Subject: four-wheeled rover for our planetary driving trials

Hello,

Our research group studies how planetary rovers drive on loose ground. We need a four-wheeled rover as a testbed, four a year for us and our partner groups. We will bolt our own experiments to it and change its software often.

It carries 25 kg of instruments on top, on M6 holes in a 50 mm grid, with a 1/4-20 thread for a camera. It drives at 0.5 m/s and climbs 15° of loose sand in any stance. All four wheels must stay loaded when the ground under one side's two wheels differs by 150 mm. Ground clearance under the belly is at least 250 mm. It must turn on the spot and drive sideways. We compare stances, so the track must change on command, from 0.9 m or less to 1.25 m or more.

Standing straight, it must fit within 1.7 m long, 1.45 m wide and 0.9 m high for our van, and weigh no more than 130 kg empty. It runs on 48 V, for two hours on level sand. The instruments stay on top all season, so we must reach the battery without removing them.

We work in abrasive dust and in showers. People walk beside the rover: they need a stop on the machine and one by radio, and no single wiring fault may defeat either. Panel controls fit holes to IEC 60947-5-1.

Our builder is a small machining and sheet-metal shop. It can't pay for moulds or press tools, and has two fitters. We aim at 80,000 euros per rover, parts and labour.

Regards,
Field robotics group

The designer's answer:

**What the ground does to the rover**

1. *Loads.* I plan 100 kg plus 25 kg payload: 125 × 9.81 = 1,226 N, or 307 N per wheel. On rough ground two diagonal wheels may carry it all, 613 N each. On 15° of sand the slope takes 1,226 × sin 15° = 317 N. Rolling resistance, taken as a fifth of the weight, adds 245 N.

**Keeping four wheels loaded while the stance changes**

2. *Two rockers, no springs.* On a rigid frame a 150 mm rock lifts a wheel. Instead each side's two wheels hang on a rocker that pivots ±20° on the body. In the shortest wheelbase, 630 mm, that allows 630 × sin 20° = 215 mm.

3. *A bar across the deck links the rockers.* It holds the body at their mean angle. A geared shaft through the body is the alternative, but at pivot height, 400 mm, it would run through the battery, which stands from 321 to 431 mm. The bar is 976 mm long and pocketed from below.

4. *A swinging link at each corner.* A telescopic axle would need a slide of at least 175 mm on each side, sealed against sand. A 195 mm link on an upright axis needs only a rotary seal, and its drive can be the steering drive again. It swings 18° in and 90° out. The controller halts 2° before the pin, so the track narrows to 1,000 − 390 × sin 16° = 893 mm. A pin at 35° would let the wheel within 11 mm of the body; at 18° it leaves 58 mm.

5. *Steering over the wheel's middle.* The yoke comes down on the inboard side only and curls into the wheel, so nothing stands outboard of the wheel. Steering turns ±135°.

**Twelve axes, one set of insides**

6. *One motor and gear everywhere.* Three tailored drives might save mass, but the price aim and two fitters favour one set bought twelve times per rover. It is a 48 V, 0.6 Nm motor with a 160:1 strain-wave gear. At 70% efficiency it gives 0.6 × 160 × 0.7 = 67 Nm steady. Current limits hold the peaks at 150 Nm, or 120 Nm at steering; the gear allows 229 Nm repeated.

| Axis | Need | Rated / peak |
|---|---|---|
| Wheel | 562 N × 0.25 m / 4 = 35 Nm | 50 / 150 Nm |
| Steering, wheel standing | 0.8 × 613 × 0.3 / 4 = 37 Nm | 50 / 120 Nm |
| Swing, wheel dragged for some seconds | 0.8 × 613 × 0.195 = 96 Nm | 60 / 150 Nm |

A wheel at its 150 Nm peak pushes with 600 N. With the link across the travel that puts 600 × 0.195 = 117 Nm on the swing axis. The drive holds it; the brake alone gives 0.6 × 160 = 96 Nm.

7. *The leg's bending sizes the joints.* At the swing output it is 613 × 0.195 + 600 × 0.59 = 473 Nm. A 60 × 90 × 13 cross-roller bearing should take it in one row. With the link across the travel, the same push twists the link by 600 × 0.646 = 388 Nm. Its top and bottom plates, 99 mm apart between middles, then carry 3.9 kN crosswise each, and the worse one 4.2 kN with its half of the push, so dowels locate them, not screws in clearance holes.

8. *Rocker arms.* Carbon tubes, 75 × 70 mm, are bonded into milled hubs and elbows. At the hub's mouth the moment is about 550 Nm without help from the tie bar: 550,000 / 9,990 mm³ = 55 MPa. Welded arms would distort; a 0.2 mm bond gap lets a fixture set the swing axes parallel.

**A half-metre wheel without a mould**

9. *Sheet and rivets.* A moulded tyre needs a mould. A wheel from solid starts as 159 kg of aluminium (500 × 300 mm). So each wheel is 2 mm laser-cut sectors and rim rings, 1 mm tread plates and 24 rolled tee-section grousers. The tee needs its own extrusion die, the cheap kind of tooling, shared by 384 pieces a year.

**Leads through turning joints**

10. *No slip rings.* Each corner's cables pass through the hollow rocker shaft and arch to the swing housing in a free sleeve. The wheel's leads go down the hollow steering axis. Their jackets are off there, so steering twists only loose 2 mm cores.

**Sand, showers and people**

11. *Seals.* Panels lie on rubber gaskets, flush with the deck, so water runs off. Drives have lip seals and O-rings. At the wheels, nearest the sand, a greased labyrinth guards the seal.

12. *Battery from below.* A hatch in the deck would lie under the differential bar, and instruments may overhang it. The battery stands on a tray under the floor. With ten screws out, two long jack screws let it down about 175 mm to reach its plugs.

13. *Stop chain.* Deck button, interlock plug and radio relays lie in both channels of a safety relay that detects cross shorts. It cuts the contactor and every drive's torque.

**Making four a year**

- Laser, some with bends: wheel sheet, panels, gaskets, link plates. Shapes stay flat, folded or rolled.
- Milled 6061: housings, elbows, rocker hubs, yoke shells, bar. Most pockets have 10.5 mm corners for a 20 mm cutter.
- Turned: 7075 retainers and output flanges, stainless shafts, wheel hubs.
- Printed PA12: sleeve brackets and cable ducts, which would otherwise need moulds or long milling.
- Extrusions: grousers, rolled, milled and drilled; body posts, cut, drilled and tapped.
- Bought: motors, gears, brakes, bearings, seals, carbon tubes, servo drives, battery and controls.

**Order of assembly**

1. Build the twelve drives; press each wave generator on with the shaft's far end backed, so no force crosses the bearings.
2. Rivet each wheel's drum while its ends are open; then fit sides and hub.
3. Bond the rockers on their fixture.
4. Screw up floor, posts and side walls; fit rockers, electronics, deck, battery and panels, then the bar and its rods.
5. Join each pair of corner drives with the link plates and screw the link to its elbow.
6. Close the yokes round their cable bushes, fit them, thread the wheel leads, and fit wheel drives and wheels.
7. Teach each swing and steering zero against its stop pin.

For service, a wheel comes off with six screws, and two screws in its hub jack it free.

**Check against the brief**

- Volume, 4 a year: not shown for two fitters; their hours must be worked out. It needs no moulds or press tools, but the tee and two post sections need three extrusion dies, which the builder must first agree to pay for.
- Size: met. 1,520 long, 1,304 wide over the rivet heads, 797 mm high at the antenna.
- Mass: planned at 100 kg, to be weighed. Summed piece by piece it may reach 115 kg, which still meets 130 kg but raises wheel loads by 12%; the load sums must then be redone.
- Payload, M6 grid, camera thread, 48 V: met. The rail sees about 250 N × 400 mm / 4 / 2,070 mm³ = 12 MPa. The grid leaves out its middle pair of holes, where the camera stands.
- Speed: met, 19 rpm × 0.5 m × π = 0.5 m/s.
- 15° sand: torque met with equal sharing. If two wheels do three quarters of the work they need 53 Nm, above rated but below peak; heating and grip to be tested. In the widest stance it tips at about atan(275 / 490) = 29°, an estimate to be tested. Slopes above 15° are barred there.
- 150 mm unevenness: met, 215 mm at worst.
- Ground clearance: met, 305 mm under the jack screws' nuts.
- Turning on the spot, driving sideways: met. Steering halts at ±133°; sideways takes 90°, the spot turn atan(510 / 500) = 46° from the straight stance.
- Track: met, 0.89 to 1.39 m with the controller halting 2° before each pin.
- Two hours: to be tested. Driving takes 245 N × 0.5 m/s / 0.55 = 223 W, the brakes 12 × 7 = 84 W and the electronics about 100 W. 960 Wh against about 410 W gives 2.3 h.
- Battery access: met. Let down, its top is at 431 − 175 = 256 mm, 66 mm under the floor.
- Dust and showers: to be tested.
- Two stops: met, by the deck button and the radio's relays. No single wiring fault: to be tested fault by fault; the circuit has two monitored channels for it.
- IEC panel holes: met for the keyed controls, with bores of 12.1, 16.2 and 22.3 mm.
- Software changes: met, through the deck's network and USB sockets.
- Cost: not costed; parts and labour must be priced before release. The common drive, the sheet wheels and the lack of moulds serve it.

Known weak spots: at the inward stop the wheel clears the body's corners by only 58 mm, and can crush the hand of someone beside the rover. Safety for people beside it is missed here: before release, pressure-sensitive edges in the stop chain must guard that gap. How far they run along the panels, how high they stand, how they are fixed over the panel screws and where their leads enter have to be worked out, and their overtravel tested. The model lacks these edges. The elbow's ribs see an estimated 140 MPa at 473 Nm, to be tested. Over long life 6061-T6 endures only about 97 MPa, so their fatigue life must be worked out too, and the ribs thickened if it falls short. The gear's screw pattern and the cross-roller bearing's moment rating must be confirmed before ordering.

design.py (build123d, millimetres) builds the pieces and their assembly, and ends with product, the parts list, where each made piece names the folder of its shop programs. Its other words: bodies: what moves as one, the first standing still; joins: how the copies of a body hold; joints: a tree, each at 0 in the pose drawn; stops: copies that meet at the end of a range; loops: pins that close a linkage; couples: gears, screws, belts and cables; rolls: how it runs on the floor; cables: drawn only; order: each copy with the way it comes from, and how far; show: about six seconds of the product at work; along: threaded on before the wire is fixed; carries: the load of its use; yearly: how many are made in a year; spec: the ratings, loads, sizes and flows of such a product; drives: what moves each axis; tools: tool points with their payload. Part 1 of 4:

FILE: design.py
"""Four-wheeled planetary rover: two linked rockers, and swing, steering and wheel drive at each corner."""

import functools
import math
from collections import namedtuple

from build123d import *


def sin(angle):
    return math.sin(math.radians(angle))


def cos(angle):
    return math.cos(math.radians(angle))


def tan(angle):
    return math.tan(math.radians(angle))


# ---------------------------------------------------------------- skeleton
HALF_TRACK = 500
SWING_Y = 315  # rocker pivot to swing axis
LINK = 195  # swing axis to steering axis
PIVOT_Z = 400
OUTPUT_Z = 590  # output faces of the eight corner actuators
AXLE_Z = 250
ROCKER_RANGE, SWING_IN, SWING_OUT, STEER_RANGE = 20, 18, 90, 135  # each ends on a pin
RATIO = 160
CORNERS = {"front right": (1, -1, 54), "front left": (-1, -1, 86), "rear right": (1, 1, 68), "rear left": (-1, 1, 22.5)}  # side, end, turn of the wheel

# ---------------------------------------------------------------- fits
PLAY = 0.04  # off the diameter of a spigot or a bonded shaft
TIGHT, SNUG = 0.03, 0.02  # on the diameter of a pressed shaft, and under a ring that is pulled off for service
SEAT, SHAFT_SEAT = 0.012, 0.007  # on the diameter of a pressed bearing ring: N7 in a bore, k5 on a shaft
SQUEEZE = 0.1  # on the radius of a rubber seal or grommet
O_CORD, O_DEPTH, O_WIDTH = 1.5, 1.2, 2  # an O-ring and its groove
GASKET_T, GASKET_FITTED = 1, 0.8  # flat rubber, free and under its screws
LEAD = 0.5  # lead-in chamfer
DIAMOND_LAND, DIAMOND_FLANK = 18, 30  # half the angle of a diamond pin's land, and the slope of its flanks
DIAMOND_TIGHT = {3: 0.02, 5: 0.025}  # its shank is u6 in H7, so that it cannot turn
TRIPOD = 6.35  # camera thread 1/4-20 UNC
PITCH = {3: 0.5, 4: 0.7, 5: 0.8, 6: 1, TRIPOD: 1.27, 8: 1.25, 10: 1.5, 12: 1, 16: 1}  # M12 and M16 are the fine threads of drains and sockets
CLEAR = {3: 3.4, 4: 4.5, 5: 5.5, 6: 6.6, 8: 9}
PANEL_HOLES = {12: (12.1, 13.8, 1.7), 16: (16.2, 17.9, 1.7), 22: (22.3, 24.1, 3.2)}  # IEC 60947-5-1: bore, over the keyway, its width
KEYWAY_R = 0.8  # the keyways are milled
PANEL_NUTS = {10: (13, 3), 12: (15, 3), 16: (19, 3), 22: (27, 4)}  # across and high
PANEL_GASKETS, PANEL_PITCH = {12: 18, 16: 25, 22: 30}, 1  # across; the pitch of all panel threads

# ---------------------------------------------------------------- wheel
WHEEL_R, RIM_R, WHEEL_HALF = 250, 238, 150
BAYS, SPOKES = 24, 6
BAY = 360 / BAYS
WHEEL_T = 2  # sheet of sectors and rings
TREAD_T, TREAD_CROWN, TREAD_ROLL, TREAD_ARC = 1, 232, 900, 8.6
TREAD_HALF = WHEEL_HALF - 2 * WHEEL_T
TREAD_TAB_TOP, TREAD_GAP, TREAD_MARGIN = 235, 2.3, 4.7
RIM_RIVET_R, RIM_RIVET_Y = 229.5, (-18, 0, 18)
RIVET_D, RIVET_HOLE = 3, 3.3
TREAD_RIVETS, TREAD_RIVET_STEP = 6, 55
BLADE_T = 3
FOOT_T, FOOT_HALF = 1.6, 11.5  # the grouser's foot under the tread
RING_IN, RING_NOTCH = 222, 229
CHORD_R, DISH, SLOT_HALF, SECTOR_GAP = 190, 45, 7, 0.25
RIM_HOLES = ((209, 0, 24), (211, 16, 16), (211, -16, 16))  # radius, angle, diameter
WINDOW_EDGE, WINDOW_ROOT, WINDOW_CROWN, WINDOW_FILLET = 24, 33, 18, 12
HUB_HALF, HUB_R, HUB_NECK_R, HUB_BOLT_R, HUB_FLANGE = 12, 51, 35, 43.5, 9
SPOKE_RING_T, TAB_SCREW_ANGLE = 3, 15  # the ring that clamps the spokes' tabs, and a tab's two screws to each side of its middle
FLINGER_IN, FLINGER_Z, FLINGER_R, LABYRINTH = 33.5, 26, 47, 0.7  # the cup over the drive's seal: bore, seat, rim, and its gap to the retainer
DRIVE_FACE = 29  # wheel's middle plane to the output face of its drive

# ---------------------------------------------------------------- actuator: z runs from the output face toward the motor
CASE_R, BAND_R, BAND_TOP = 55, 64, 44
RETAINER_Z, CASE_FOOT, CASE_TOP, CAP_T = 4, 8, 104, 3
RETAINER_NIP = 0.15  # the retainer stands off the housing, so that its screws clamp the bearing
NOSE_Z, NOSE_R = 0.5, 44  # the retainer's nose round the seal; at swing and steering it is as wide as the can
LIMIT_R, LIMIT_D, LIMIT_L, LIMIT_H, LIMIT_FLOOR = 48.5, 8, 12, 4, 4.5  # the pin that ends swing and steering, and the floor of its groove
YOKE_LIMIT, ELBOW_LIMIT = 45, (SWING_OUT - SWING_IN) / 2  # the pin's angle on the yoke, and to either side of the elbow's middle
BAND_SCREWS, BAND_SCREW_R = 16, 58.5
HUB_SCREWS, HUB_SCREW_R = 8, 51.5
CAP_SCREWS, CAP_SCREW_R = 6, 51.5
BAND_HOLES, MOTOR_HOLES = (56, 11, 35), (42.5, 10, 16)  # lightening holes in the housing: radius, diameter, depth
ROLLER_IN, ROLLER_OUT, ROLLER_Z, ROLLER_W = 30, 45, 10, 13  # cross-roller bearing 60 x 90 x 13
FLANGE_R, SEAL_R, SEAL_Z, SEAL_W = 35, 39, 2, 5  # shaft seal 70 x 78 x 5
WEAR_T, WEAR_Z = 0.3, (1, 9)  # the steel sleeve under a wheel drive's seal
PILOT_R, PILOT_H = 15, 3  # output face: pilot 30 H7, 6 x M6 and one diamond pin on a 48 circle
OUTPUT_SCREW_R, OUTPUT_GRIP, DOWEL_ANGLE = 24, 12, 60
CLAMP_Z, CLAMP_T, CLAMP_R, CLAMP_PITCH = ROLLER_Z + ROLLER_W, 4, 36.5, 1  # threaded ring M60 x 1
CLAMP_TOP, RELIEF_R, RELIEF_FROM, RELIEF_TO = CLAMP_Z + CLAMP_T, ROLLER_IN - 0.8, CLAMP_Z - 1, CLAMP_Z + 0.5
FLEX_Z, FLEX_BOSS, FLEX_BOSS_R, FLEX_R, GEAR_BORE, GEAR_L = 25, 3, 20, 32, 12, 34  # strain-wave set, size 25, 85 x 34
FLEX_SCREWS, FLEX_SCREW_R = 8, 15
SPLINE_W, SPLINE_R, SPLINE_SCREWS, SPLINE_SCREW_R = 10, 42.5, 16, 37.5  # the size 25 high-torque set's 16 x M4 on 75
WEB_Z = FLEX_Z + GEAR_L
SPLINE_Z, GEAR_TOP = WEB_Z - SPLINE_W, WEB_Z - 1
BALL_IN, BALL_OUT, BALL_W, BALL_Z, SHIM_T = 12.5, 16, 4, (GEAR_TOP, 77.5), 0.5  # two bearings 6705
BALL_BOSS_R, BALL_LIP_R, WEB_BOSS_Z = 19.5, 14.75, GEAR_TOP - 1.5  # the bosses that seat them
STATOR_Z, STATOR_L, STATOR_R, ROTOR_R, ROTOR_IN, ROTOR_Z, ROTOR_L = 62.5, 16, 34.5, 20.8, 15, 64.5, 12
SHAFT_IN, SHAFT_TOP = 10, 95.3
ROOM_R, PLATE_Z, PLATE_T, PLATE_SCREW_R = 48, 79, 5, 42
BRAKE_Z, BRAKE_L, BRAKE_R, BRAKE_IN, BRAKE_SCREW_R = PLATE_Z + PLATE_T, 11, 28, 16, 24.5
BOARD_Z, BOARD_T, BOARD_R, BOARD_IN = 98, 1.6, 29.5, 10
SENSOR_R, SENSOR_H, SENSOR_GAP = 13.5, 0.9, 0.4  # the two nonius sensors, each facing its ring
PLUG_TURN, CONNECTOR_R, CONNECTOR, CONNECTOR_EAR = 120, 35, (8, 16, 8), 1.5  # the plugs under the lid, for board and for motor with brake
TUBE_R, TUBE_NECK_R, TUBE_IN, TUBE_Z, TUBE_TOP = 9.5, 9, 8, 12, 107.5
RING_SEAT_R, ROTOR_RING_Z, OUTPUT_RING_Z = 11, 92, BOARD_Z + BOARD_T + SENSOR_H + SENSOR_GAP  # shoulders of the encoder rings
NONIUS_R, ROTOR_RING_FACE, ROTOR_RING_T, RING_HUB_R = 17.25, BOARD_Z - SENSOR_H - SENSOR_GAP, 1.3, 13
OUTPUT_RING = (TUBE_NECK_R - SNUG / 2, NONIUS_R, OUTPUT_RING_Z, OUTPUT_RING_Z + 2.3)  # radii, from, to
CAP_SPIGOT, CAP_BOSS_R, CAP_BOSS_TOP, CAP_SEAL_R, ORING_Z = 5, 19, 115, 12, 101.5  # the boss holds the gland of the wheel's cables
CAP_TOP = CASE_TOP + CAP_T
SOCKET_R, SOCKET_TURN, SOCKET_D, SOCKET_FLAT, PLUG_Z, PLUG_L = 33, 60, 16, 7, 136, 45
CABLE_D, CORE_D, GROMMET_D, GROMMET_PITCH, WHEEL_LEAD_Z = 6.5, 2, 19, 7.6, 89  # the wheel's two cables in the steering cap and in its drive
GROMMET_FREE, GROMMET_FITTED, GLAND_WAY = 7, 6, 15  # the grommet's length, and the hole in the shoulder under it and in its keeper
KEEPER_T, KEEPER_R, KEEPER_SCREW, KEEPER_EAR = 3, 12, 14.5, 4.5

# ---------------------------------------------------------------- swing link
PAD_X, PAD_HALF, PAD_BLEND, FLANK_END = 73, 45, 10.5, 52
PAD_POCKET = (51, 58, 72)  # floor, width, height
LINK_T, SIDE_START, SIDE_Z, SIDE_H = 3, 52, 56, 50
SIDE_SCREW_X, SIDE_SCREW_STEP, DECK_SCREW, DECK_DOWEL = 63, 16, (65, 35), (67, 24)
SLEEVE_D, SLEEVE_Z, SLEEVE_END, BRACKET_T, BRACKET_HALF = 30, 141, 52, 6, 10
TIE_SLOT = (40, 122)  # place and roof of the slot for a cable tie
BOOT_FROM, BOOT_TO = 20, 66
COUPLERS, COUPLER_AT = {"Motor coupler": 12, "Feedback coupler": 10}, (104, 13, 151)  # their threads; the face that they bear on, to each side, and high
COUPLER_TAIL, COUPLER_L, COUPLER_FLANGE = 8, 24, 2  # behind and ahead of that face
ARM_Z, ARM_H, ARM_W, EYES_T, EYES_R = 112, 10, 8, 4, 9  # the bracket's arm, and the eyes at its end that hold the couplers

# ---------------------------------------------------------------- yoke: x runs inboard from the steering axis, heights are from the output face
YOKE_HALF, YOKE_WALL, YOKE_EDGE = 55, 4, 8
YOKE_OUT, YOKE_IN, YOKE_UNDER, YOKE_KNEE = 204, 168, -69, -200
YOKE_SHOULDER, YOKE_SLOPE, YOKE_NOSE = 52, 19, -22
RIDGE_H, RIDGE_HALF = 2, 9
SADDLE_X, CHEEK_X, SADDLE_Z = 58, 28, 37  # on the wheel drive: top and shoulder of its saddle, and where this begins
CHEEK_SCREW_X, CHEEK_SCREW_Z = 38, (52, 71, 90)
CHEEK_DOWEL_X, CHEEK_DOWEL_Z = 50, (66, 97)
AXLE = AXLE_Z - OUTPUT_Z
YOKE_DOWELS = ((-45, -12), (38, -5))
LAP, LAP_T, LAP_BOND, LAP_FROM = 12, 2, 0.1, 28  # the bonded lap inside the seam: length, thickness, bond line, start
ACCESS_D, ACCESS_PLUG = 11, 12  # the ways in for the six screws, and the length of their plugs
COVER_T, COVER_BEVEL, COVER_BEVEL_X = 8, 6, -8

# ---------------------------------------------------------------- rocker: s runs along a tube from the pivot
RAKE = 45
CARBON_R, CARBON_WALL, BOND, SOCKET_OUT = 37.5, 2.5, 0.2, 43
BLOCK, BLOCK_EDGE, HUB_MOUTH, HUB_SEAT = 45, 30, 145, 55
ELBOW_MOUTH, ELBOW_MITRE, ELBOW_SEAT, ELBOW_END = 207, 225, 252, 286
PADDLE_SLOPE, PADDLE_R = 16, 42
TIE_Z, TIE_W, TIE_H, TIE_SCREW_Y, TIE_END = 617, 20, 18, 173, 184
TIE_SIDE_Y = (11, 135)  # screws in its outboard face, to each side of the middle
CHAMBER_R, DUCT_SEAT = 18, 40
DUCT_X, DUCT_R, DUCT_LEAN, DUCT_ARM, DUCT_SCREW_R, DUCT_SCREW_ANGLES = 65, 30, 30, 95, 24, (-15, 195, 270)
DUCT_EAR, EAR_T, DUCT_WEB = (23, 84), 6, 6  # the clamp screws, beside and along an arm; thickness of an ear, and of the web
HUB_PORT, ELBOW_PORT, PORT_SEAT = 80, 226, 1.2  # ports through which the glue goes in, and their spot faces
STOP_R, STOP_D, STOP_L, STOP_DEEP = 48, 12, 40, 26  # the pin that ends the rocker's travel

# ---------------------------------------------------------------- rocker pivot: z runs outward from the body's side
JOURNAL_R, JOURNAL_OUT, JOURNAL_W, JOURNAL_Z = 20, 34, 15, (-58, -18)  # two angular contact bearings 7008
CARTRIDGE_R, CARTRIDGE_END, CARTRIDGE_FLANGE_R, CARTRIDGE_FLANGE = 41, -60, 60, 8
CARTRIDGE_SCREW_R, CARTRIDGE_ANGLES = 51, (0, 45, 135, 180, 240, 300)
AXLE_BORE, AXLE_END, AXLE_NOSE_R, AXLE_THREAD_END, AXLE_SEAL_R = 15, -84, 18.5, -72, 24
AXLE_FLANGE_R, AXLE_FLANGE_Z, AXLE_FLANGE_T, AXLE_SCREW_R = 37.5, 13, 12, 30.5
ENCODER_SCREW_R = 37.5

# ---------------------------------------------------------------- differential
BAR_Y, BAR_Z, BAR_T, BAR_HALF, BAR_TAPER, BAR_TIP, BAR_TIP_R = -75, 590, 16, 48, 370, 475, 13
BAR_EDGE, BAR_WALL = 4, 7
BOSS_R, BOSS_SPIGOT_R, BOSS_FLANGE_R, BOSS_SCREW_R, BOSS_H = 27, 25, 36, 31.5, 38
BOSS_COVER_SCREW_R, BOSS_COVER_T, BOSS_COVER_H = 24, 3, 6.5
POST_R, POST_OUT, POST_W, POST_Z = 10, 21, 12, (1, 24)  # two bearings 6004
POST_FLANGE_R, POST_FLANGE, POST_SCREW_R, POST_PILOT = 32, 5, 24, 3
EYE_R, EYE_W, EYE_BALL_R, EYE_BALL_W = 14, 10.5, 9.5, 14  # rod ends M10, ISO 12240-4
EYE_MALE, EYE_FEMALE = 48, 43

# ---------------------------------------------------------------- body
BODY_X, BODY_Y, FRONT_HALF, FLANK_HALF = 440, 220, 260, 75
BELLY_Z, DECK_Z, PLATE, DECK_T, PANEL_T, WALL_T = 322, 570, 5, 6, 2, 8
FLOOR_Z, CEILING_Z = BELLY_Z + PLATE, DECK_Z - DECK_T
SCREW_STEP, SEAM_SCREW = 50, 10
POST_LEG, POST_DEPTH, POST_CORE = 20, 10, 6
WALL_HALF, WALL_SCREW_Y = 72, (-40, 0, 40)
RAIL_HALF, RAIL_Y, RAIL_W, RAIL_H, RAIL_EDGE = 215, 177, 80, 25, 4
RAIL_POCKET, RAIL_GRIP = (376, 66, 16), 20  # length, width and depth of the pocket from below
RAIL_FEET = [(x, y) for x in (-200, 200) for y in (-25, 25)]
RAIL_GRID = [(x, y) for x in (-150, -100, -50, 50, 100, 150) for y in (-25, 25)]  # payload face: M6 on a 50 grid
CAMERA_AT, CAMERA_Z = (5, 200), 90
ROW_Y = -180
DECK_PARTS = {  # x, y, thread
    "Charge socket": (-184, ROW_Y, 16), "Network socket": (-104, ROW_Y, 16), "Service socket": (-36, ROW_Y, 16), "Warning lamp": (17, ROW_Y, 16),
    "Main switch": (57, ROW_Y, 22), "Start button": (98, ROW_Y, 16), "Ready lamp": (128, ROW_Y, 12), "Reset button": (188, ROW_Y, 16),
    "Stop button": (-291, 60, 22), "Antenna": (-236, 188, 12), "Interlock plug": (-223, 124, 16), "Camera socket": (30, 115, 12)}
FLANGED, SOCKET_FLANGE, SOCKET_SCREW = ("Charge socket", "Network socket", "Service socket"), 32, 12
DECK_POCKETS = ([(x, y, 90, 120) for x in (120, 220) for y in (-85, 45)]
                + [(335, -15, 120, 100), (35, 38, 60, 120), (100, 160, 160, 56), (305, -100, 60, 50), (355, 66, 60, 42), (35, -129, 60, 36)])  # on each side, from below: x, y, width, length
FLOOR_POCKETS = [(230, y, 130, 70) for y in (-78, 78)] + [(360, y, 100, 50) for y in (-42, 42)] + [(50, y, 85, 56) for y in (-165, 165)]  # likewise
POCKET_SKIN, DRAIN_X, TRAY_DRAIN_Y = 2, 345, 93
BATTERY, STRAP_X, STRAP_W, STRAP_T, STRAP_FOOT = (270, 160, 110), 90, 25, 3, 97
HATCH, TRAY_LAP, TRAY_T = (BATTERY[0] + 1, 212), 18, 4  # the window in the floor, whose ends hold the battery, and the tray under it
TRAY_TOP = BELLY_Z - GASKET_FITTED
JACK_L, JACK_GRIP, JACK_STOP = 210, 7.2, 190  # the two screws that let the tray down: length, depth in the dome nut, and height of the stop nut
CLINCH = {5: (6.4, 8.7, 2), 6: (8.7, 11, 4)}  # a clinch nut's hole, body and height
PAD_FREE, PAD_FITTED = 3, 2  # foam between strap and battery
STRAP_Z = BATTERY[2] + PAD_FITTED
DRIVE_X, DRIVE_Y, DRIVE_SIZE = {"wheel": 185, "steer": 230, "swing": 275}, 78, (30, 76, 55)
UNITS = {  # x, y, width, length, height
    "Computer": (0, 168, 150, 64, 50), "Network switch": (115, 160, 56, 76, 28), "Radio": (-115, 160, 56, 76, 24), "Inertial unit": (157, 0, 36, 16, 16),
    "Converter": (115, -160, 60, 76, 26), "Contactor": (-125, -160, 50, 50, 56), "Main fuse": (-190, -170, 26, 50, 28),
    "Charge fuse": (-222, -170, 26, 50, 28), "Shunt regulator": (192, -168, 70, 56, 45),
    "Safety relay": (-196, 171, 36, 64, 100), "Stop converter": (196, 168, 32, 54, 22)}
EAR = 6  # a unit's screws stand this far beyond its ends
POWER_AT, POWER_SIZE, POWER_INSET, STANDOFF = (0, -158), (160, 96), 5, 15

LOW = (Align.CENTER, Align.CENTER, Align.MIN)
HIGH = (Align.CENTER, Align.CENTER, Align.MAX)
AHEAD = (Align.MIN, Align.CENTER)

# ================================================================ shared features
Drilled = namedtuple("Drilled", "at d depth kind blind", defaults=("plain", False))  # at: z points out of the metal; kind: plain, tap, ream or seat


def facing(point, normal):
    return Plane(origin=point, z_dir=normal).location


def ring(radius, angles, z=0, down=False):
    """Places on a circle about z, looking up or down."""
    return [Pos(radius * cos(a), radius * sin(a), z) * Rot(180 * down, 0, 0) for a in angles]


def evenly(count, start=0):
    return [start + 360 * k / count for k in range(count)]


def plain(places, d, depth):
    return [Drilled(at, d, depth) for at in places]


def tapped(places, d, depth, blind=True):
    return [Drilled(at, d, depth, "tap", blind) for at in places]


def reamed(places, d, depth, blind=True):
    return [Drilled(at, d, depth, "ream", blind) for at in places]


def seats(places, d, depth):
    return [Drilled(at, d, depth, "seat", True) for at in places]


def pilot(hole):
    """Diameter and depth of the drill that goes before a tap or reamer."""
    if hole.kind == "tap":
        return round(hole.d - PITCH[hole.d], 1), hole.depth + 3 * PITCH[hole.d] * hole.blind
    if hole.kind == "ream":
        return round(hole.d - 0.2, 1), hole.depth
    return hole.d, hole.depth


def drill(holes):
    tools = [h.at * Pos(0, 0, -depth) * Solid.make_cylinder(d / 2, depth) for h in holes for d, depth in [(h.d, h.depth), *[pilot(h)] * (pilot(h)[1] > h.depth)]]
    add(tools, mode=Mode.SUBTRACT)


def chamfered(profile):
    """The corners of a profile; a third number on a corner is its chamfer."""
    points = []
    for before, here, after in zip(profile[-1:] + profile[:-1], profile, profile[1:] + profile[:1]):
        corner = Vector(*here[:2])
        steps = [(Vector(*other[:2]) - corner).normalized() * here[2] for other in (before, after)] if len(here) > 2 else [Vector()]
        points += [((corner + step).X, (corner + step).Y) for step in steps]
    return points


def outline(corners):
    """A face through corners; a third number on a corner is its radius."""
    points, ends, arcs = [Vector(*c[:2]) for c in corners], [], []
    for k, corner in enumerate(corners):
        back, on = ((points[n % len(points)] - points[k]).normalized() for n in (k - 1, k + 1))
        radius, half = corner[2] if len(corner) > 2 else 0, back.get_angle(on) / 2
        ends.append([points[k] + way * (radius and radius / tan(half)) for way in (back, on)])
        if radius:
            arcs.append(Edge.make_three_point_arc(ends[k][0], points[k] + (back + on).normalized() * (radius / sin(half) - radius), ends[k][1]))
    face = Face(Wire([Edge.make_line(ends[k - 1][1], ends[k][0]) for k in range(len(points))] + arcs))
    return face if face.normal_at().Z > 0 else -face


def turn(profile, mode=Mode.ADD):
    """Revolves a profile of (radius, z) about z."""
    revolve(Plane.XZ * outline(chamfered(profile)), Axis.Z, mode=mode)


def sleeve(inner, outer, z0, z1):
    return [(inner, z0), (outer, z0), (outer, z1), (inner, z1)]


def turned_part(profile, holes=()):
    with BuildPart() as part:
        turn(profile)
        if holes:
            drill(holes)
    return part.part


def fold(at, width, t, angle, radius=None):
    """Bends sheet that lies on the plane and runs along its x; gives the plane of the next flange."""
    centre = t + (radius or t) if angle > 0 else -(radius or t)
    section = Face(Wire.make_polygon([at.from_local_coords((0, y * width / 2, z * t)) for y, z in ((-1, 0), (1, 0), (1, 1), (-1, 1))]))
    revolve(section, Axis(at.from_local_coords((0, 0, centre)), at.y_dir * -math.copysign(1, angle)), abs(angle))
    return Plane(at.location * Pos(0, 0, centre) * Rot(0, -angle, 0) * Pos(0, 0, -centre))


def onward(at, length):
    return Plane(at.location * Pos(length, 0, 0))


# ================================================================ wheel
def tread_under(x):
    return TREAD_CROWN - TREAD_ROLL + math.sqrt(TREAD_ROLL**2 - x**2)


def tread_half_width(x):
    return tread_under(x) * tan(BAY / 2) - TREAD_GAP


def tread_rivets(*sides):
    """On the underside of a tread plate: a row along the edge on each of those sides."""
    spots = [((k - (TREAD_RIVETS - 1) / 2) * TREAD_RIVET_STEP, side) for side in sides for k in range(TREAD_RIVETS)]
    return [Pos(x, side * (tread_half_width(x) - TREAD_MARGIN), tread_under(x)) * Rot(0, math.degrees(math.asin(x / TREAD_ROLL)), 0) for x, side in spots]


def rim_rivets():
    return [Rot(0, 0, a) * Pos(RIM_RIVET_R, y) for a in evenly(BAYS) for y in RIM_RIVET_Y]


def tread_lands():
    """The flat ends of a tread plate, from where its roll stops."""
    end = TREAD_ROLL * sin(TREAD_ARC)
    return [Plane((s * end, 0, tread_under(end)), (s * cos(TREAD_ARC), 0, -sin(TREAD_ARC)), (s * sin(TREAD_ARC), 0, cos(TREAD_ARC))) for s in (1, -1)]


def make_tread_plate():
    """One bay of the tread, rolled to the crown, with a tab turned up at each rim. x lies along the axle, z is radial."""
    lands = tread_lands()
    end = lands[0].origin.X
    half = tread_half_width(end)
    land = (TREAD_HALF - 2 * TREAD_T * (1 + sin(TREAD_ARC)) - end) / cos(TREAD_ARC)
    with BuildPart() as plate:
        fold(Plane(lands[0].origin, -lands[0].x_dir, lands[0].z_dir), 4 * half, TREAD_T, -2 * TREAD_ARC, TREAD_ROLL)
        with BuildSketch():
            with BuildLine():
                for s in (1, -1):
                    ThreePointArc((-end - 1, s * half), (0, s * tread_half_width(0)), (end + 1, s * half))
                    Line((s * (end + 1), half), (s * (end + 1), -half))
            make_face()
        extrude(amount=WHEEL_R, mode=Mode.INTERSECT)
        for at in lands:
            with BuildSketch(at):
                Rectangle(land, 2 * half, align=AHEAD)
            extrude(amount=TREAD_T)
            tab = fold(onward(at, land), 2 * half, TREAD_T, 90 + TREAD_ARC)
            with BuildSketch(tab):
                Rectangle(TREAD_TAB_TOP - tab.origin.Z, 2 * half, align=AHEAD)
                with Locations(*[(RIM_RIVET_R - tab.origin.Z, y) for y in RIM_RIVET_Y]):
                    Circle(RIVET_HOLE / 2, mode=Mode.SUBTRACT)
            extrude(amount=TREAD_T)
        with Locations(*tread_rivets(1, -1)):
            Cylinder(RIVET_HOLE / 2, 4 * TREAD_T, mode=Mode.SUBTRACT)
    return plate.part


GROUSER_ROOT, GROUSER_ROLL, GROUSER_ARC = TREAD_CROWN / cos(BAY / 2), TREAD_ROLL * cos(BAY / 2), 10  # where two tread plates would meet, and half the rolled arc
TENON_END, TENON_ROOT, TENON_Z = WHEEL_HALF - WHEEL_T - 0.2, TREAD_HALF - 0.2, RING_NOTCH + 0.1


def grouser_section():
    """A tee, as y and z: the blade, and a foot that slopes under the tread plate on each side."""
    roof, foot = lambda y: GROUSER_ROOT - y * tan(BAY / 2), FOOT_T / cos(BAY / 2)
    half = [(BLADE_T / 2, WHEEL_R, 1), (BLADE_T / 2, roof(BLADE_T / 2), 0.5), (FOOT_HALF, roof(FOOT_HALF), 0.5), (FOOT_HALF, roof(FOOT_HALF) - foot, 0.5)]
    return outline([*half, (0, roof(0) - foot), *[(-y, z, radius) for y, z, radius in reversed(half)]])


def grouser_holes():
    return plain([Rot(side * -BAY / 2, 0, 0) * at for side in (1, -1) for at in tread_rivets(-side)], RIVET_HOLE, FOOT_T)


def make_grouser():
    """An extruded tee, rolled to the crown; a tenon at each end keys into the rim ring. Its underside is black like the tread."""
    roll = Axis((0, 0, GROUSER_ROOT - GROUSER_ROLL), (0, 1, 0))
    end = [(TENON_ROOT, CHORD_R), (TENON_ROOT, TENON_Z), (TENON_END, TENON_Z), (TENON_END, WHEEL_R + 1)]
    with BuildPart() as grouser:
        revolve((Plane.YZ * grouser_section()).rotate(roll, -GROUSER_ARC), roll, 2 * GROUSER_ARC)
        extrude(Plane.XZ * outline([*end, *[(-x, z) for x, z in reversed(end)]]), 2 * FOOT_HALF, both=True, mode=Mode.INTERSECT)
        with Locations(*[hole.at for hole in grouser_holes()]):
            Cylinder(RIVET_HOLE / 2, 3 * FOOT_T, mode=Mode.SUBTRACT)
    return grouser.part


def make_rim_ring():
    with BuildPart() as rim:
        with BuildSketch():
            Circle(RIM_R)
            Circle(RING_IN, mode=Mode.SUBTRACT)
            with PolarLocations(RING_NOTCH, BAYS, BAY / 2):
                Rectangle(RIM_R - RING_IN, BLADE_T + 0.25, align=AHEAD, mode=Mode.SUBTRACT)
            with Locations(*rim_rivets()):
                Circle(RIVET_HOLE / 2, mode=Mode.SUBTRACT)
        extrude(amount=WHEEL_T)
    return rim.part


def tab_screws(z=0, spokes=SPOKES):
    return ring(HUB_BOLT_R, [a + s * TAB_SCREW_ANGLE for a in evenly(spokes) for s in (1, -1)], z)


def make_spoke_sector():
    """A sixth of a wheel's side: rim segment, windowed spoke dished inward, and a tab for the hub. Its two arms meet 17 short of the tab's fold."""
    t, wedge = WHEEL_T, tan(180 / SPOKES)
    length = (WHEEL_HALF - t - HUB_HALF - 3 * t * (1 - cos(DISH))) / sin(DISH)
    root, taper = CHORD_R * wedge - SLOT_HALF, wedge * cos(DISH)
    tip = root - length * taper
    pane = root - WINDOW_EDGE
    with BuildPart() as sector:
        with BuildSketch():
            Circle(RIM_R)
            Polygon(*[(x, s * (x * wedge - SECTOR_GAP)) for x, s in ((CHORD_R, -1), (WHEEL_R, -1), (WHEEL_R, 1), (CHORD_R, 1))], align=None, mode=Mode.INTERSECT)
            with Locations(*[at for at in rim_rivets() if abs(at.position.Y) < at.position.X * wedge + 1]):
                Circle(RIVET_HOLE / 2, mode=Mode.SUBTRACT)
            for radius, angle, d in RIM_HOLES:
                with PolarLocations(radius, 1, angle):
                    Circle(d / 2, mode=Mode.SUBTRACT)
        extrude(amount=t)
        spoke = fold(Plane((CHORD_R, 0, 0), (-1, 0, 0), (0, 0, 1)), 2 * root, t, -DISH)
        with BuildSketch(spoke):
            Polygon((0, -root), (length, -tip), (length, tip), (0, root), align=None)
        extrude(amount=t)
        with BuildSketch(spoke) as window:
            with BuildLine():
                corner = pane - WINDOW_ROOT * taper
                ThreePointArc((WINDOW_ROOT, -corner), (WINDOW_CROWN, 0), (WINDOW_ROOT, corner))
                Polyline((WINDOW_ROOT, corner), (pane / taper, 0), (WINDOW_ROOT, -corner))
            make_face()
            fillet(window.vertices(), WINDOW_FILLET)
        extrude(amount=t, mode=Mode.SUBTRACT)
        tab = fold(onward(spoke, length), 2 * tip, t, DISH)
        reach, toe = tab.origin.X - HUB_NECK_R - 1, HUB_NECK_R * wedge - 3
        with BuildSketch(tab):
            Polygon((0, -tip), (reach, -toe), (reach, toe), (0, tip), align=None)
            with Locations(*[(tab.origin.X - at.position.X, at.position.Y) for at in tab_screws(spokes=1)]):
                Circle(CLEAR[5] / 2, mode=Mode.SUBTRACT)
        extrude(amount=t)
    return sector.part


def make_spoke_ring():
    """Clamps the six tabs of a wheel's side on the hub, right up to their folds"""
    with BuildPart() as clamp:
        with BuildSketch():
            Circle(HUB_R)
            Circle(HUB_NECK_R + 0.3, mode=Mode.SUBTRACT)
            with Locations(*tab_screws()):
                Circle(CLEAR[5] / 2, mode=Mode.SUBTRACT)
        extrude(amount=SPOKE_RING_T)
    return clamp.part


def output_screws(z=0, down=False):
    return ring(OUTPUT_SCREW_R, evenly(6, 30), z, down)


def output_dowels(z=0, down=False):
    return ring(OUTPUT_SCREW_R, [DOWEL_ANGLE], z, down)


HUB_WEB = HUB_HALF - HUB_FLANGE
WHEEL_HUB = [(0, DRIVE_FACE - OUTPUT_GRIP), (30.5, DRIVE_FACE - OUTPUT_GRIP), (30.5, -HUB_HALF, LEAD), (HUB_R, -HUB_HALF, LEAD), (HUB_R, -HUB_WEB), (HUB_NECK_R, -HUB_WEB),
             (HUB_NECK_R, HUB_WEB), (HUB_R, HUB_WEB), (HUB_R, HUB_HALF, LEAD), (HUB_NECK_R, HUB_HALF), (HUB_NECK_R, FLINGER_Z, 0.3),
             (FLINGER_IN + TIGHT, FLINGER_Z), (FLINGER_IN + TIGHT, DRIVE_FACE, LEAD), (PILOT_R - PLAY / 2, DRIVE_FACE), (PILOT_R - PLAY / 2, DRIVE_FACE + PILOT_H, LEAD), (0, DRIVE_FACE + PILOT_H)]


def wheel_hub_holes():
    return (plain(output_screws(DRIVE_FACE), CLEAR[6], OUTPUT_GRIP) + reamed(output_dowels(DRIVE_FACE), 5, 6)
            + tapped(ring(OUTPUT_SCREW_R, evenly(2), DRIVE_FACE), 6, OUTPUT_GRIP, False)  # two screws in these jack the wheel off
            + tapped([Rot(a, 0, 0) * at for a in (0, 180) for at in tab_screws(HUB_HALF)], 5, HUB_FLANGE, False))


def make_wheel_hub():
    """A spool between the two sets of spokes, piloted in the drive's output flange"""
    return turned_part(WHEEL_HUB, wheel_hub_holes())


FLINGER_FACE, FLINGER_TOP = (DRIVE_FACE + z - LABYRINTH for z in (NOSE_Z, RETAINER_Z))
FLINGER = [(FLINGER_IN, FLINGER_Z, 0.3), (FLINGER_R, FLINGER_Z, LEAD), (FLINGER_R, FLINGER_TOP, 0.3), (NOSE_R + LABYRINTH, FLINGER_TOP, 0.3),
           (NOSE_R + LABYRINTH, FLINGER_FACE), (FLINGER_IN, FLINGER_FACE)]


def make_flinger():
    """Turns with the hub and reaches round the retainer's nose: a labyrinth, packed with grease, that keeps sand from the seal"""
    return turned_part(FLINGER)


# ================================================================ actuator, the same inside at all twelve axes
CASE_BORE = [(0, CASE_FOOT), (ROLLER_OUT + LEAD, CASE_FOOT), (ROLLER_OUT, CASE_FOOT + LEAD), (ROLLER_OUT, CLAMP_Z), (SPLINE_R + LEAD, CLAMP_Z), (SPLINE_R, CLAMP_Z + LEAD),
             (SPLINE_R, WEB_BOSS_Z), (BALL_LIP_R, WEB_BOSS_Z), (BALL_LIP_R, BALL_Z[0]), (BALL_OUT, BALL_Z[0]),
             (BALL_OUT, BALL_Z[0] + BALL_W, LEAD), (STATOR_R - 3, BALL_Z[0] + BALL_W), (STATOR_R - 3, STATOR_Z), (STATOR_R + PLAY / 2, STATOR_Z),
             (STATOR_R + PLAY / 2, PLATE_Z, LEAD), (ROOM_R, PLATE_Z), (ROOM_R, CASE_TOP - LEAD), (ROOM_R + LEAD, CASE_TOP), (0, CASE_TOP)]
FOOT_O_R, FOOT_O_TOP = ROOM_R - O_CORD / 2, CASE_FOOT - RETAINER_NIP + O_DEPTH  # groove in the foot for an O-ring 93 x 1.5


def bore_case():
    turn(CASE_BORE, Mode.SUBTRACT)
    turn(sleeve(BALL_BOSS_R, SPLINE_R, WEB_BOSS_Z, WEB_Z), Mode.SUBTRACT)
    turn(sleeve(FOOT_O_R - O_WIDTH / 2, FOOT_O_R + O_WIDTH / 2, CASE_FOOT, FOOT_O_TOP), Mode.SUBTRACT)


def spline_screws(z):
    return ring(SPLINE_SCREW_R, evenly(SPLINE_SCREWS, 180 / SPLINE_SCREWS), z, True)


def plate_screws(z, start=60):
    return ring(PLATE_SCREW_R, evenly(3, start), z)


def brake_screws(z):
    return ring(BRAKE_SCREW_R, evenly(3, 60), z)


def cap_screws(z):
    return ring(CAP_SCREW_R, evenly(CAP_SCREWS, 30), z)


def retainer_screws(z, corner):
    count, radius = (BAND_SCREWS, BAND_SCREW_R) if corner else (HUB_SCREWS, HUB_SCREW_R)
    return ring(radius, evenly(count, 180 / count), z, True)


def case_holes(corner):
    start, (radius, d, depth) = 0 if corner else 60, MOTOR_HOLES
    return (tapped(retainer_screws(CASE_FOOT, corner), 3, 8.5) + tapped(spline_screws(WEB_Z), 4, 7.5)
            + tapped(plate_screws(PLATE_Z, start), 4, 9) + tapped(cap_screws(CASE_TOP), 3, 8.5)
            + seats(ring(radius, [a for a in evenly(SPLINE_SCREWS) if 10 < (a - start) % 120 < 110], PLATE_Z), d, depth))


def keeper_screws(z=0):
    return [Pos(0, s * KEEPER_SCREW, z) for s in (1, -1)]


def make_cable_keeper():
    """Drawn down on its seat, it squeezes a grommet by a seventh against the shoulder under it, and so round the two cables."""
    lean = math.degrees(math.asin((KEEPER_R - KEEPER_EAR) / KEEPER_SCREW))
    with BuildPart() as keeper:
        with BuildSketch():
            add(outline([(s * x, s * y, radius) for s in (1, -1)
                         for x, y, radius in ((KEEPER_R / cos(lean), 0, KEEPER_R), (0, KEEPER_SCREW + KEEPER_EAR / sin(lean), KEEPER_EAR))]))
            Circle(GLAND_WAY / 2, mode=Mode.SUBTRACT)
            with Locations(*keeper_screws()):
                Circle(CLEAR[3] / 2, mode=Mode.SUBTRACT)
        extrude(amount=KEEPER_T)
    return keeper.part


def side_screws(y, rows=(-1, 0, 1)):
    return [facing((SIDE_SCREW_X, y, SIDE_Z + k * SIDE_SCREW_STEP), (0, y, 0)) for k in rows]


def link_screws(z, down=False, spot=DECK_SCREW):
    return [Pos(spot[0], s * spot[1], z) * Rot(180 * down, 0, 0) for s in (1, -1)]


def corner_housing_holes():
    sides, ends, (radius, d, depth) = (PAD_HALF, -PAD_HALF), ((CASE_TOP, False), (CASE_FOOT, True)), BAND_HOLES
    return (case_holes(True) + [h for y in sides for h in tapped(side_screws(y), 5, 10.5) + tapped(side_screws(y, (-2, 2)), 5, 7.5)]
            + [h for z, down in ends for h in tapped(link_screws(z, down), 5, 8.5) + reamed(link_screws(z, down, DECK_DOWEL), 5, 10 - LINK_T)]
            + seats(ring(radius, evenly(BAND_SCREWS)[2:-1], CASE_FOOT, True), d, depth))


FLANK_TURN = FLANK_END + math.degrees(math.acos(CASE_R / BAND_R))  # where the round wall runs out straight toward the pad


def make_corner_housing():
    """A stepped can, with a pad for the link's plates."""
    step = BAND_R - CASE_R + 1
    waist = outline([(BAND_R + 1, BAND_TOP - 1), (BAND_R + 1, CASE_TOP), (CASE_R, CASE_TOP), (CASE_R, BAND_TOP - 1 + step)])
    with BuildPart() as housing:
        with BuildSketch(Plane.XY.offset(CASE_FOOT)) as plan:
            Circle(BAND_R)
            Rectangle(PAD_X, 2 * PAD_HALF, align=AHEAD)
            fillet([v for v in plan.vertices() if 0 < v.X < PAD_X - 1], PAD_BLEND)
        extrude(amount=CASE_TOP - CASE_FOOT)
        revolve(Rot(0, 0, FLANK_TURN) * (Plane.XZ * waist), Axis.Z, 360 - 2 * FLANK_TURN, mode=Mode.SUBTRACT)
        for s in (1, -1):
            extrude(Rot(0, 0, s * FLANK_TURN) * (Plane.XZ * waist), CASE_R, (sin(FLANK_TURN), -s * cos(FLANK_TURN), 0), mode=Mode.SUBTRACT)
        bore_case()
        floor, width, height = PAD_POCKET
        with BuildSketch(Plane((floor, 0, SIDE_Z), (0, 1, 0), (1, 0, 0))):
            RectangleRounded(width, height, PAD_BLEND)
        extrude(amount=PAD_X - floor, mode=Mode.SUBTRACT)
        drill(corner_housing_holes())
    return housing.part


def cheek_screws(y):
    return [facing((CHEEK_SCREW_X, y, z), (0, y, 0)) for z in CHEEK_SCREW_Z]


def cheek_dowels(y):
    return [facing((CHEEK_DOWEL_X, y, z), (0, y, 0)) for z in CHEEK_DOWEL_Z]


SADDLE_HALF = YOKE_HALF - YOKE_WALL
SADDLE_PLAY, SADDLE_LEAD = 0.05, 1  # between saddle and each cheek, and the chamfer that leads it in
WHEEL_LEAD = Pos(SADDLE_X, 0, WHEEL_LEAD_Z) * Rot(0, 90, 0)  # the cables come in from the yoke, and are plugged under the cover


def wheel_gland_holes():
    return (plain([WHEEL_LEAD], GLAND_WAY, SADDLE_X - ROOM_R + 2) + seats([WHEEL_LEAD], GROMMET_D, GROMMET_FITTED)
            + tapped([WHEEL_LEAD * at for at in keeper_screws()], 3, 6))


def wheel_housing_holes():
    half = SADDLE_HALF - SADDLE_PLAY
    return (case_holes(False) + tapped(cheek_screws(half) + cheek_screws(-half), 5, 10) + reamed(cheek_dowels(half) + cheek_dowels(-half), 6 - SNUG, 12 - YOKE_WALL)
            + wheel_gland_holes())


def make_wheel_housing():
    """The boss in the wheel, with a saddle that the yoke's cheeks straddle."""
    half = SADDLE_HALF - SADDLE_PLAY
    with BuildPart() as housing:
        turn(sleeve(0, CASE_R, CASE_FOOT, CASE_TOP))
        with BuildSketch(Plane.XY.offset(SADDLE_Z)):
            Rectangle(CHEEK_X, 2 * CASE_R, align=AHEAD)
            add(outline(chamfered([(0, -half), (SADDLE_X, -half, SADDLE_LEAD), (SADDLE_X, half, SADDLE_LEAD), (0, half)])))
        extrude(amount=CASE_TOP - SADDLE_Z)
        bore_case()
        drill(wheel_housing_holes())
    return housing.part


def o_groove(r, bore, z):
    """In a spigot of radius r that sits in that bore."""
    return [(r, z - O_WIDTH / 2), (bore - O_DEPTH, z - O_WIDTH / 2), (bore - O_DEPTH, z + O_WIDTH / 2), (r, z + O_WIDTH / 2)]


def retainer(corner):
    r, top, (nose, outer) = ROLLER_OUT - PLAY / 2, CASE_FOOT - RETAINER_NIP, (CASE_R, BAND_R) if corner else (NOSE_R, CASE_R)
    return [(SEAL_R, NOSE_Z, LEAD), (nose, NOSE_Z, LEAD), (nose, RETAINER_Z), (outer, RETAINER_Z, LEAD), (outer, top), (r, top), (r, ROLLER_Z, 0.3),
            (SEAL_R + 1, ROLLER_Z), (SEAL_R + 1, ROLLER_Z - 0.8), (SEAL_R - 2, ROLLER_Z - 0.8), (SEAL_R - 2, SEAL_Z + SEAL_W), (SEAL_R, SEAL_Z + SEAL_W)]


def retainer_holes(corner):
    return plain(retainer_screws(RETAINER_Z, corner), CLEAR[3], CASE_FOOT - RETAINER_NIP - RETAINER_Z)


def corner_retainer(travel):
    """Clamps the outer ring of the output bearing and carries the seal. The ends of its groove, that many degrees long, stop the axis."""
    with BuildPart() as holder:
        turn(retainer(True))
        with BuildSketch():
            SlotArc(Edge.make_circle(LIMIT_R, start_angle=-travel / 2, end_angle=travel / 2), LIMIT_D + 0.4)
        extrude(amount=LIMIT_FLOOR, mode=Mode.SUBTRACT)
        drill(retainer_holes(True))
    return holder.part


def make_corner_retainer():
    return corner_retainer(2 * STEER_RANGE)


def make_swing_retainer():
    return corner_retainer(SWING_IN + SWING_OUT)


def make_wheel_retainer():
    return turned_part(retainer(False), retainer_holes(False))


def limit_holes(*angles):
    return reamed(ring(LIMIT_R, angles), LIMIT_D, LIMIT_L - LIMIT_H)


def flex_screws(z):
    return ring(FLEX_SCREW_R, evenly(FLEX_SCREWS), z)


OUTPUT_FLANGE = [(PILOT_R, 0, LEAD), (FLANGE_R, 0, 1), (FLANGE_R, ROLLER_Z), (ROLLER_IN, ROLLER_Z), (ROLLER_IN, RELIEF_FROM), (RELIEF_R, RELIEF_FROM), (RELIEF_R, RELIEF_TO),
                 (ROLLER_IN, RELIEF_TO), (ROLLER_IN, CLAMP_TOP, 0.7), (FLEX_BOSS_R + PLAY / 2, CLAMP_TOP, 0.3), (FLEX_BOSS_R + PLAY / 2, FLEX_Z),
                 (TUBE_R, FLEX_Z, LEAD), (TUBE_R, TUBE_Z), (TUBE_IN, TUBE_Z), (TUBE_IN, PILOT_H + 1, LEAD), (PILOT_R, PILOT_H + 1)]


def output_flange_holes():
    return tapped(output_screws(0, True), 6, 10.5) + reamed(output_dowels(0, True), 5, 6) + tapped(flex_screws(FLEX_Z), 6, 10.5)


def make_output_flange():
    """Runs in the cross-roller bearing; the flexspline, piloted in its recess, drives it"""
    return turned_part(OUTPUT_FLANGE, output_flange_holes())


BEARING_CLAMP = [(ROLLER_IN, CLAMP_Z), (CLAMP_R, CLAMP_Z, 0.3), (CLAMP_R, CLAMP_TOP, 0.3), (ROLLER_IN, CLAMP_TOP)]


def bearing_clamp_holes():
    return plain(ring(CLAMP_R - 3, evenly(4), CLAMP_TOP), 2.5, CLAMP_T)


def make_bearing_clamp():
    """A threaded ring, set with a pin spanner, that clamps the inner ring of the output bearing"""
    return turned_part(BEARING_CLAMP, bearing_clamp_holes())


COLLAR_Z, COLLAR_R, BRAKE_TOP = BALL_Z[0] + BALL_W, BALL_IN + 1, BRAKE_Z + BRAKE_L
BALL_SEAT, GEAR_SEAT, RING_SEAT = BALL_IN + SHAFT_SEAT / 2, GEAR_BORE + TIGHT / 2, RING_SEAT_R + SNUG / 2

ROTOR_SHAFT = [(SHAFT_IN, SPLINE_Z, 0.3), (GEAR_SEAT, SPLINE_Z, LEAD), (GEAR_SEAT, GEAR_TOP), (BALL_SEAT, GEAR_TOP, 0.2), (BALL_SEAT, COLLAR_Z), (COLLAR_R, COLLAR_Z), (COLLAR_R, COLLAR_Z + 1),
               (16.5, COLLAR_Z + 1), (16.5, ROTOR_Z), (ROTOR_IN - PLAY / 2, ROTOR_Z), (ROTOR_IN - PLAY / 2, BALL_Z[1] - 1, LEAD), (COLLAR_R, BALL_Z[1] - 1), (COLLAR_R, BALL_Z[1]),
               (BALL_SEAT, BALL_Z[1]), (BALL_SEAT, BRAKE_Z + 1, 0.3), (GEAR_SEAT, BRAKE_Z + 1), (GEAR_SEAT, ROTOR_RING_Z, 0.3), (RING_SEAT, ROTOR_RING_Z), (RING_SEAT, SHAFT_TOP, 0.3), (SHAFT_IN, SHAFT_TOP)]


def make_rotor_shaft():
    """Hollow; carries wave generator, rotor, brake hub and encoder ring, each against a shoulder"""
    return turned_part(ROTOR_SHAFT)


SHIM_Z = BALL_Z[1] + BALL_W
END_PLATE = [(BALL_OUT, BALL_Z[1], LEAD), (BALL_BOSS_R, BALL_Z[1]), (BALL_BOSS_R, PLATE_Z), (ROOM_R - PLAY / 2, PLATE_Z, LEAD), (ROOM_R - PLAY / 2, BRAKE_Z, LEAD),
             (BALL_LIP_R, BRAKE_Z), (BALL_LIP_R, SHIM_Z + SHIM_T), (BALL_OUT, SHIM_Z + SHIM_T)]
LEAD_WAY = (17, BRAKE_R + 0.5)  # notch for the motor's leads: width and root
CONNECTOR_AT, CONNECTOR_SCREW = Rot(0, 0, PLUG_TURN) * Pos(CONNECTOR_R, 0, BRAKE_Z), Pos(0, -CONNECTOR[1] / 2 - 4, 0)


def end_plate_holes():
    return plain(plate_screws(BRAKE_Z), CLEAR[4], PLATE_T) + tapped([*brake_screws(BRAKE_Z), CONNECTOR_AT * CONNECTOR_SCREW], 3, PLATE_T, False)


def make_end_plate():
    """Holds the brake, and shuts the rotor's bearings in against the thrust of the gear"""
    with BuildPart() as plate:
        turn(END_PLATE)
        width, root = LEAD_WAY
        with BuildSketch(Plane.XY.offset(PLATE_Z)):
            with Locations((root, 0)):
                RectangleRounded(ROOM_R, width, 4.5, align=AHEAD)
        extrude(amount=PLATE_T, mode=Mode.SUBTRACT)
        drill(end_plate_holes())
    return plate.part


CABLE_TUBE = [(TUBE_IN, TUBE_Z, 0.3), (TUBE_R - PLAY / 2, TUBE_Z, 0.3), (TUBE_R - PLAY / 2, OUTPUT_RING_Z), (TUBE_NECK_R, OUTPUT_RING_Z), (TUBE_NECK_R, TUBE_TOP, 0.3), (TUBE_IN, TUBE_TOP, 0.3)]


def make_cable_tube():
    """Turns with the output: it guards the cables, carries the output's ring on its shoulder, and makes a long gap seal in the rotor shaft"""
    return turned_part(CABLE_TUBE)


def spigot(top):
    """From the underside of the lid round the spigot, with its groove for an O-ring 93 x 1.5, to the seat on the housing."""
    r, end = ROOM_R - PLAY, CASE_TOP - CAP_SPIGOT
    return [(ROOM_R - 4, top), (ROOM_R - 4, end), (r, end, LEAD), *o_groove(r, ROOM_R, ORING_Z), (r, CASE_TOP)]


GLAND_FLOOR = CAP_BOSS_TOP - GROMMET_FITTED
CAP = [*spigot(CASE_TOP), (CASE_R, CASE_TOP), (CASE_R, CAP_TOP, LEAD), (CAP_BOSS_R, CAP_TOP), (CAP_BOSS_R, CAP_BOSS_TOP, LEAD), (GROMMET_D / 2, CAP_BOSS_TOP, LEAD),
       (GROMMET_D / 2, GLAND_FLOOR), (GLAND_WAY / 2, GLAND_FLOOR, 0.3), (GLAND_WAY / 2, TUBE_TOP + 0.5), (GROMMET_D / 2, TUBE_TOP + 0.5),
       (GROMMET_D / 2, CAP_TOP), (CAP_SEAL_R, CAP_TOP), (CAP_SEAL_R, CASE_TOP, 0.3)]
CAP_SOCKET = Pos(SOCKET_R, 0, CAP_TOP)


def d_shape(play=0):
    """The socket's neck, with the flat that clocks it"""
    with BuildSketch(mode=Mode.PRIVATE) as neck:
        Circle(SOCKET_D / 2 + play)
        with Locations((SOCKET_FLAT + play, 0)):
            Rectangle(SOCKET_D, SOCKET_D, align=AHEAD, mode=Mode.SUBTRACT)
        fillet([v for v in neck.vertices() if v.X > 0], 3.5)
    return neck.sketch.face()


def cap_holes():
    return plain(cap_screws(CAP_TOP), CLEAR[3], CAP_T) + tapped(keeper_screws(CAP_BOSS_TOP), 3, 6)


def make_cap():
    hole = CAP_SOCKET * d_shape(0.05)
    with BuildPart() as cap:
        turn(CAP)
        extrude(hole, CAP_T, (0, 0, -1), mode=Mode.SUBTRACT)
        drill(cap_holes())
    return cap.part


COVER_TOP = CASE_TOP + COVER_T
COVER_SEAT = CASE_TOP + CAP_T


def cover_holes():
    return plain(cap_screws(COVER_SEAT), CLEAR[3], CAP_T) + seats(cap_screws(COVER_TOP), 6, COVER_TOP - COVER_SEAT)


def make_drive_cover():
    """Closes the wheel drive; its lower part is bevelled to clear stones."""
    with BuildPart() as cover:
        with BuildSketch(Plane.XY.offset(CASE_TOP)):
            Circle(CASE_R)
            Polygon(*[(x, s * y) for s in (1, -1) for x, y in ((0, CASE_R), (CHEEK_X - 12, CASE_R), (CHEEK_X - 1, SADDLE_HALF - 0.2), (SADDLE_X - 0.2, SADDLE_HALF - 0.2))[::s]][::-1], align=None)
        extrude(amount=COVER_T)
        turn([*spigot(CASE_TOP)])
        with Locations(Pos(COVER_BEVEL_X, 0, COVER_TOP) * Rot(0, -COVER_BEVEL, 0)):
            Box(4 * CASE_R, 4 * CASE_R, COVER_T, align=LOW, mode=Mode.SUBTRACT)
        drill(cover_holes())
    return cover.part


def make_encoder_board():
    """Reads the rotor's ring below it and, at swing and steering, the output's ring above it"""
    with BuildPart() as board:
        with BuildSketch():
            Circle(BOARD_R)
            Circle(BOARD_IN, mode=Mode.SUBTRACT)
            with Locations(*brake_screws(0)):
                Circle(1.6, mode=Mode.SUBTRACT)
        extrude(amount=BOARD_T)
    return board.part


# ================================================================ swing link
def make_link_side():
    with BuildPart() as plate:
        with BuildSketch():
            RectangleRounded(LINK - 2 * SIDE_START, SIDE_H, 2)
            with GridLocations(LINK - 2 * SIDE_SCREW_X, SIDE_SCREW_STEP, 2, 3):
                Circle(CLEAR[5] / 2, mode=Mode.SUBTRACT)
        extrude(amount=LINK_T)
    return plate.part


def link_deck_holes():
    return reamed([Rot(0, 0, a) * Pos(-LINK / 2, 0) * at for a in (0, 180) for at in link_screws(LINK_T, spot=DECK_DOWEL)], 5 + PLAY, LINK_T, False)


def make_link_deck():
    """Top and bottom of the link, hollowed round the two cans. Its dowels carry the leg's bending and set the two axes parallel."""
    with BuildPart() as plate:
        with BuildSketch():
            RectangleRounded(LINK - 2 * SIDE_START - 4, 2 * PAD_HALF, 2)
            with GridLocations(LINK, 0, 2, 1):
                Circle(BAND_R + 0.5, mode=Mode.SUBTRACT)
            with GridLocations(LINK - 2 * DECK_SCREW[0], 2 * DECK_SCREW[1], 2, 2):
                Circle(CLEAR[5] / 2, mode=Mode.SUBTRACT)
        extrude(amount=LINK_T)
        drill(link_deck_holes())
    return plate.part


def bracket_screws(z):
    return [at for at in cap_screws(z) if abs(at.position.X) > 1]


def make_sleeve_bracket():
    """A saddle on the swing cap, in which a tie holds the end of the sleeve; its stem leaves room for fingers at the plug, and keeps the blind grommet in.
    An arm ends in two eyes for the wheel's couplers, each of its own size."""
    top, back, front = SLEEVE_Z - 8, -CAP_SCREW_R + 3, SLEEVE_END - 2
    reach, apart, high = COUPLER_AT
    with BuildPart() as bracket:
        with BuildSketch(Plane.XY.offset(CAP_TOP)):
            Rectangle(2 * CAP_SCREW_R * cos(30), 2 * BRACKET_HALF)
            with GridLocations(2 * CAP_SCREW_R * cos(30), 0, 2, 1):
                SlotCenterToCenter(CAP_SCREW_R, 11, rotation=90)
        extrude(amount=BRACKET_T)
        with BuildSketch(Plane.XZ):
            Polygon((back, CAP_TOP), (front, CAP_TOP), (front, top), (front - 30, top), (back, CAP_TOP + BRACKET_T + 5), align=None)
        extrude(amount=BRACKET_HALF, both=True)
        with Locations((TIE_SLOT[0], 0, CAP_TOP)):
            Box(2 * (front - TIE_SLOT[0]), SLEEVE_D + 6, top - CAP_TOP, align=LOW)
        with Locations(Pos(0, 0, SLEEVE_Z) * Rot(0, 90, 0)):
            Cylinder(SLEEVE_D / 2 + 1, 4 * SLEEVE_END, mode=Mode.SUBTRACT)
        with Locations((TIE_SLOT[0], 0, TIE_SLOT[1])):
            Box(6, 2 * SLEEVE_D, 2.5, align=HIGH, mode=Mode.SUBTRACT)
        with BuildSketch(Plane.YZ.offset(front)):
            with Locations((0, ARM_Z)):
                Rectangle(ARM_W, ARM_H, align=(Align.CENTER, Align.MIN))
        extrude(amount=reach - front)
        with BuildSketch(Plane.YZ.offset(reach)):
            with Locations((0, ARM_Z)):
                Rectangle(ARM_W, high - ARM_Z, align=(Align.CENTER, Align.MIN))
            with Locations((0, high)):
                SlotCenterToCenter(2 * apart, 2 * EYES_R)
            for s, d in zip((-1, 1), COUPLERS.values()):
                with Locations((s * apart, high)):
                    Circle(d / 2 + 0.15, mode=Mode.SUBTRACT)
        extrude(amount=EYES_T)
        turn(sleeve(0, CAP_BOSS_R + 0.5, CAP_TOP, CAP_BOSS_TOP + 2.5), Mode.SUBTRACT)
        drill(plain(bracket_screws(CAP_TOP + BRACKET_T), 3.6, BRACKET_T))
    return bracket.part


# ================================================================ yoke
FOOT_Z, HEEL_Z, CHEEK_Z = AXLE + SADDLE_X, AXLE + SADDLE_X + 5, AXLE + CHEEK_X + 0.2
HEEL_X, TOE_X = DRIVE_FACE + COVER_TOP, DRIVE_FACE + SADDLE_Z
CREST = (YOKE_OUT, -(YOKE_OUT - YOKE_SHOULDER) * tan(YOKE_SLOPE))
SHIN = YOKE_KNEE - YOKE_IN  # the inner side of the lower leg is the line z = x + SHIN


def yoke_holes(side):
    """In the shell on that side of the seam."""
    mine = lambda holes: [hole for hole in holes if hole.at.position.Y * side > 0]
    cheek = lambda x, rows: [facing((DRIVE_FACE + z, side * YOKE_HALF, AXLE + x), (0, side, 0)) for z in rows]
    seam = [facing((x, 0, z), (0, -side, 0)) for x, z in YOKE_DOWELS]
    return (mine(plain(output_screws(), CLEAR[6], OUTPUT_GRIP) + reamed(output_dowels(), 5, 6) + limit_holes(YOKE_LIMIT)) + reamed(seam, 3, 4.5)
            + plain(cheek(CHEEK_SCREW_X, CHEEK_SCREW_Z), CLEAR[5], YOKE_WALL) + reamed(cheek(CHEEK_DOWEL_X, CHEEK_DOWEL_Z), 6 + PLAY, YOKE_WALL, False)
            + mine(plain(output_screws(YOKE_UNDER, True), ACCESS_D, -YOKE_UNDER - 2 * OUTPUT_GRIP)))


YOKE_ROUND = YOKE_HALF + 1  # radius of the nose about the steering axis
CABLE_WAY = (16, 16)  # the cables' way down from the steering axis
PILOT = [(0, 0), (PILOT_R - PLAY / 2, 0), (PILOT_R - PLAY / 2, PILOT_H, LEAD), (0, PILOT_H)]  # enters an output flange


BUSH_IN, BUSH_R, BUSH_MOUTH, BUSH_FLANGES = 6.5, CABLE_WAY[1] / 2 - 0.05, 4, (11.5, 9.5)  # bore, shank, radius of the mouth, lower and upper flange
BUSH_NECK = (-OUTPUT_GRIP - 0.05, PILOT_H + 0.05)
BUSH_FOOT, BUSH_TOP = -OUTPUT_GRIP - BUSH_MOUTH, PILOT_H + 0.9
CABLE_BUSH = [(BUSH_IN, BUSH_FOOT, BUSH_MOUTH), (BUSH_FLANGES[0], BUSH_FOOT), (BUSH_FLANGES[0], BUSH_NECK[0]), (BUSH_R, BUSH_NECK[0]), (BUSH_R, BUSH_NECK[1]),
              (BUSH_FLANGES[1], BUSH_NECK[1]), (BUSH_FLANGES[1], BUSH_TOP), (BUSH_IN, BUSH_TOP, 1)]


def make_cable_bush():
    """Shut in between the yoke's shells: the wheel's cores leave the steering axis over its round mouth, and touch no metal edge"""
    with BuildPart() as bush:
        revolve(Plane.XZ * outline(CABLE_BUSH), Axis.Z)
    return bush.part
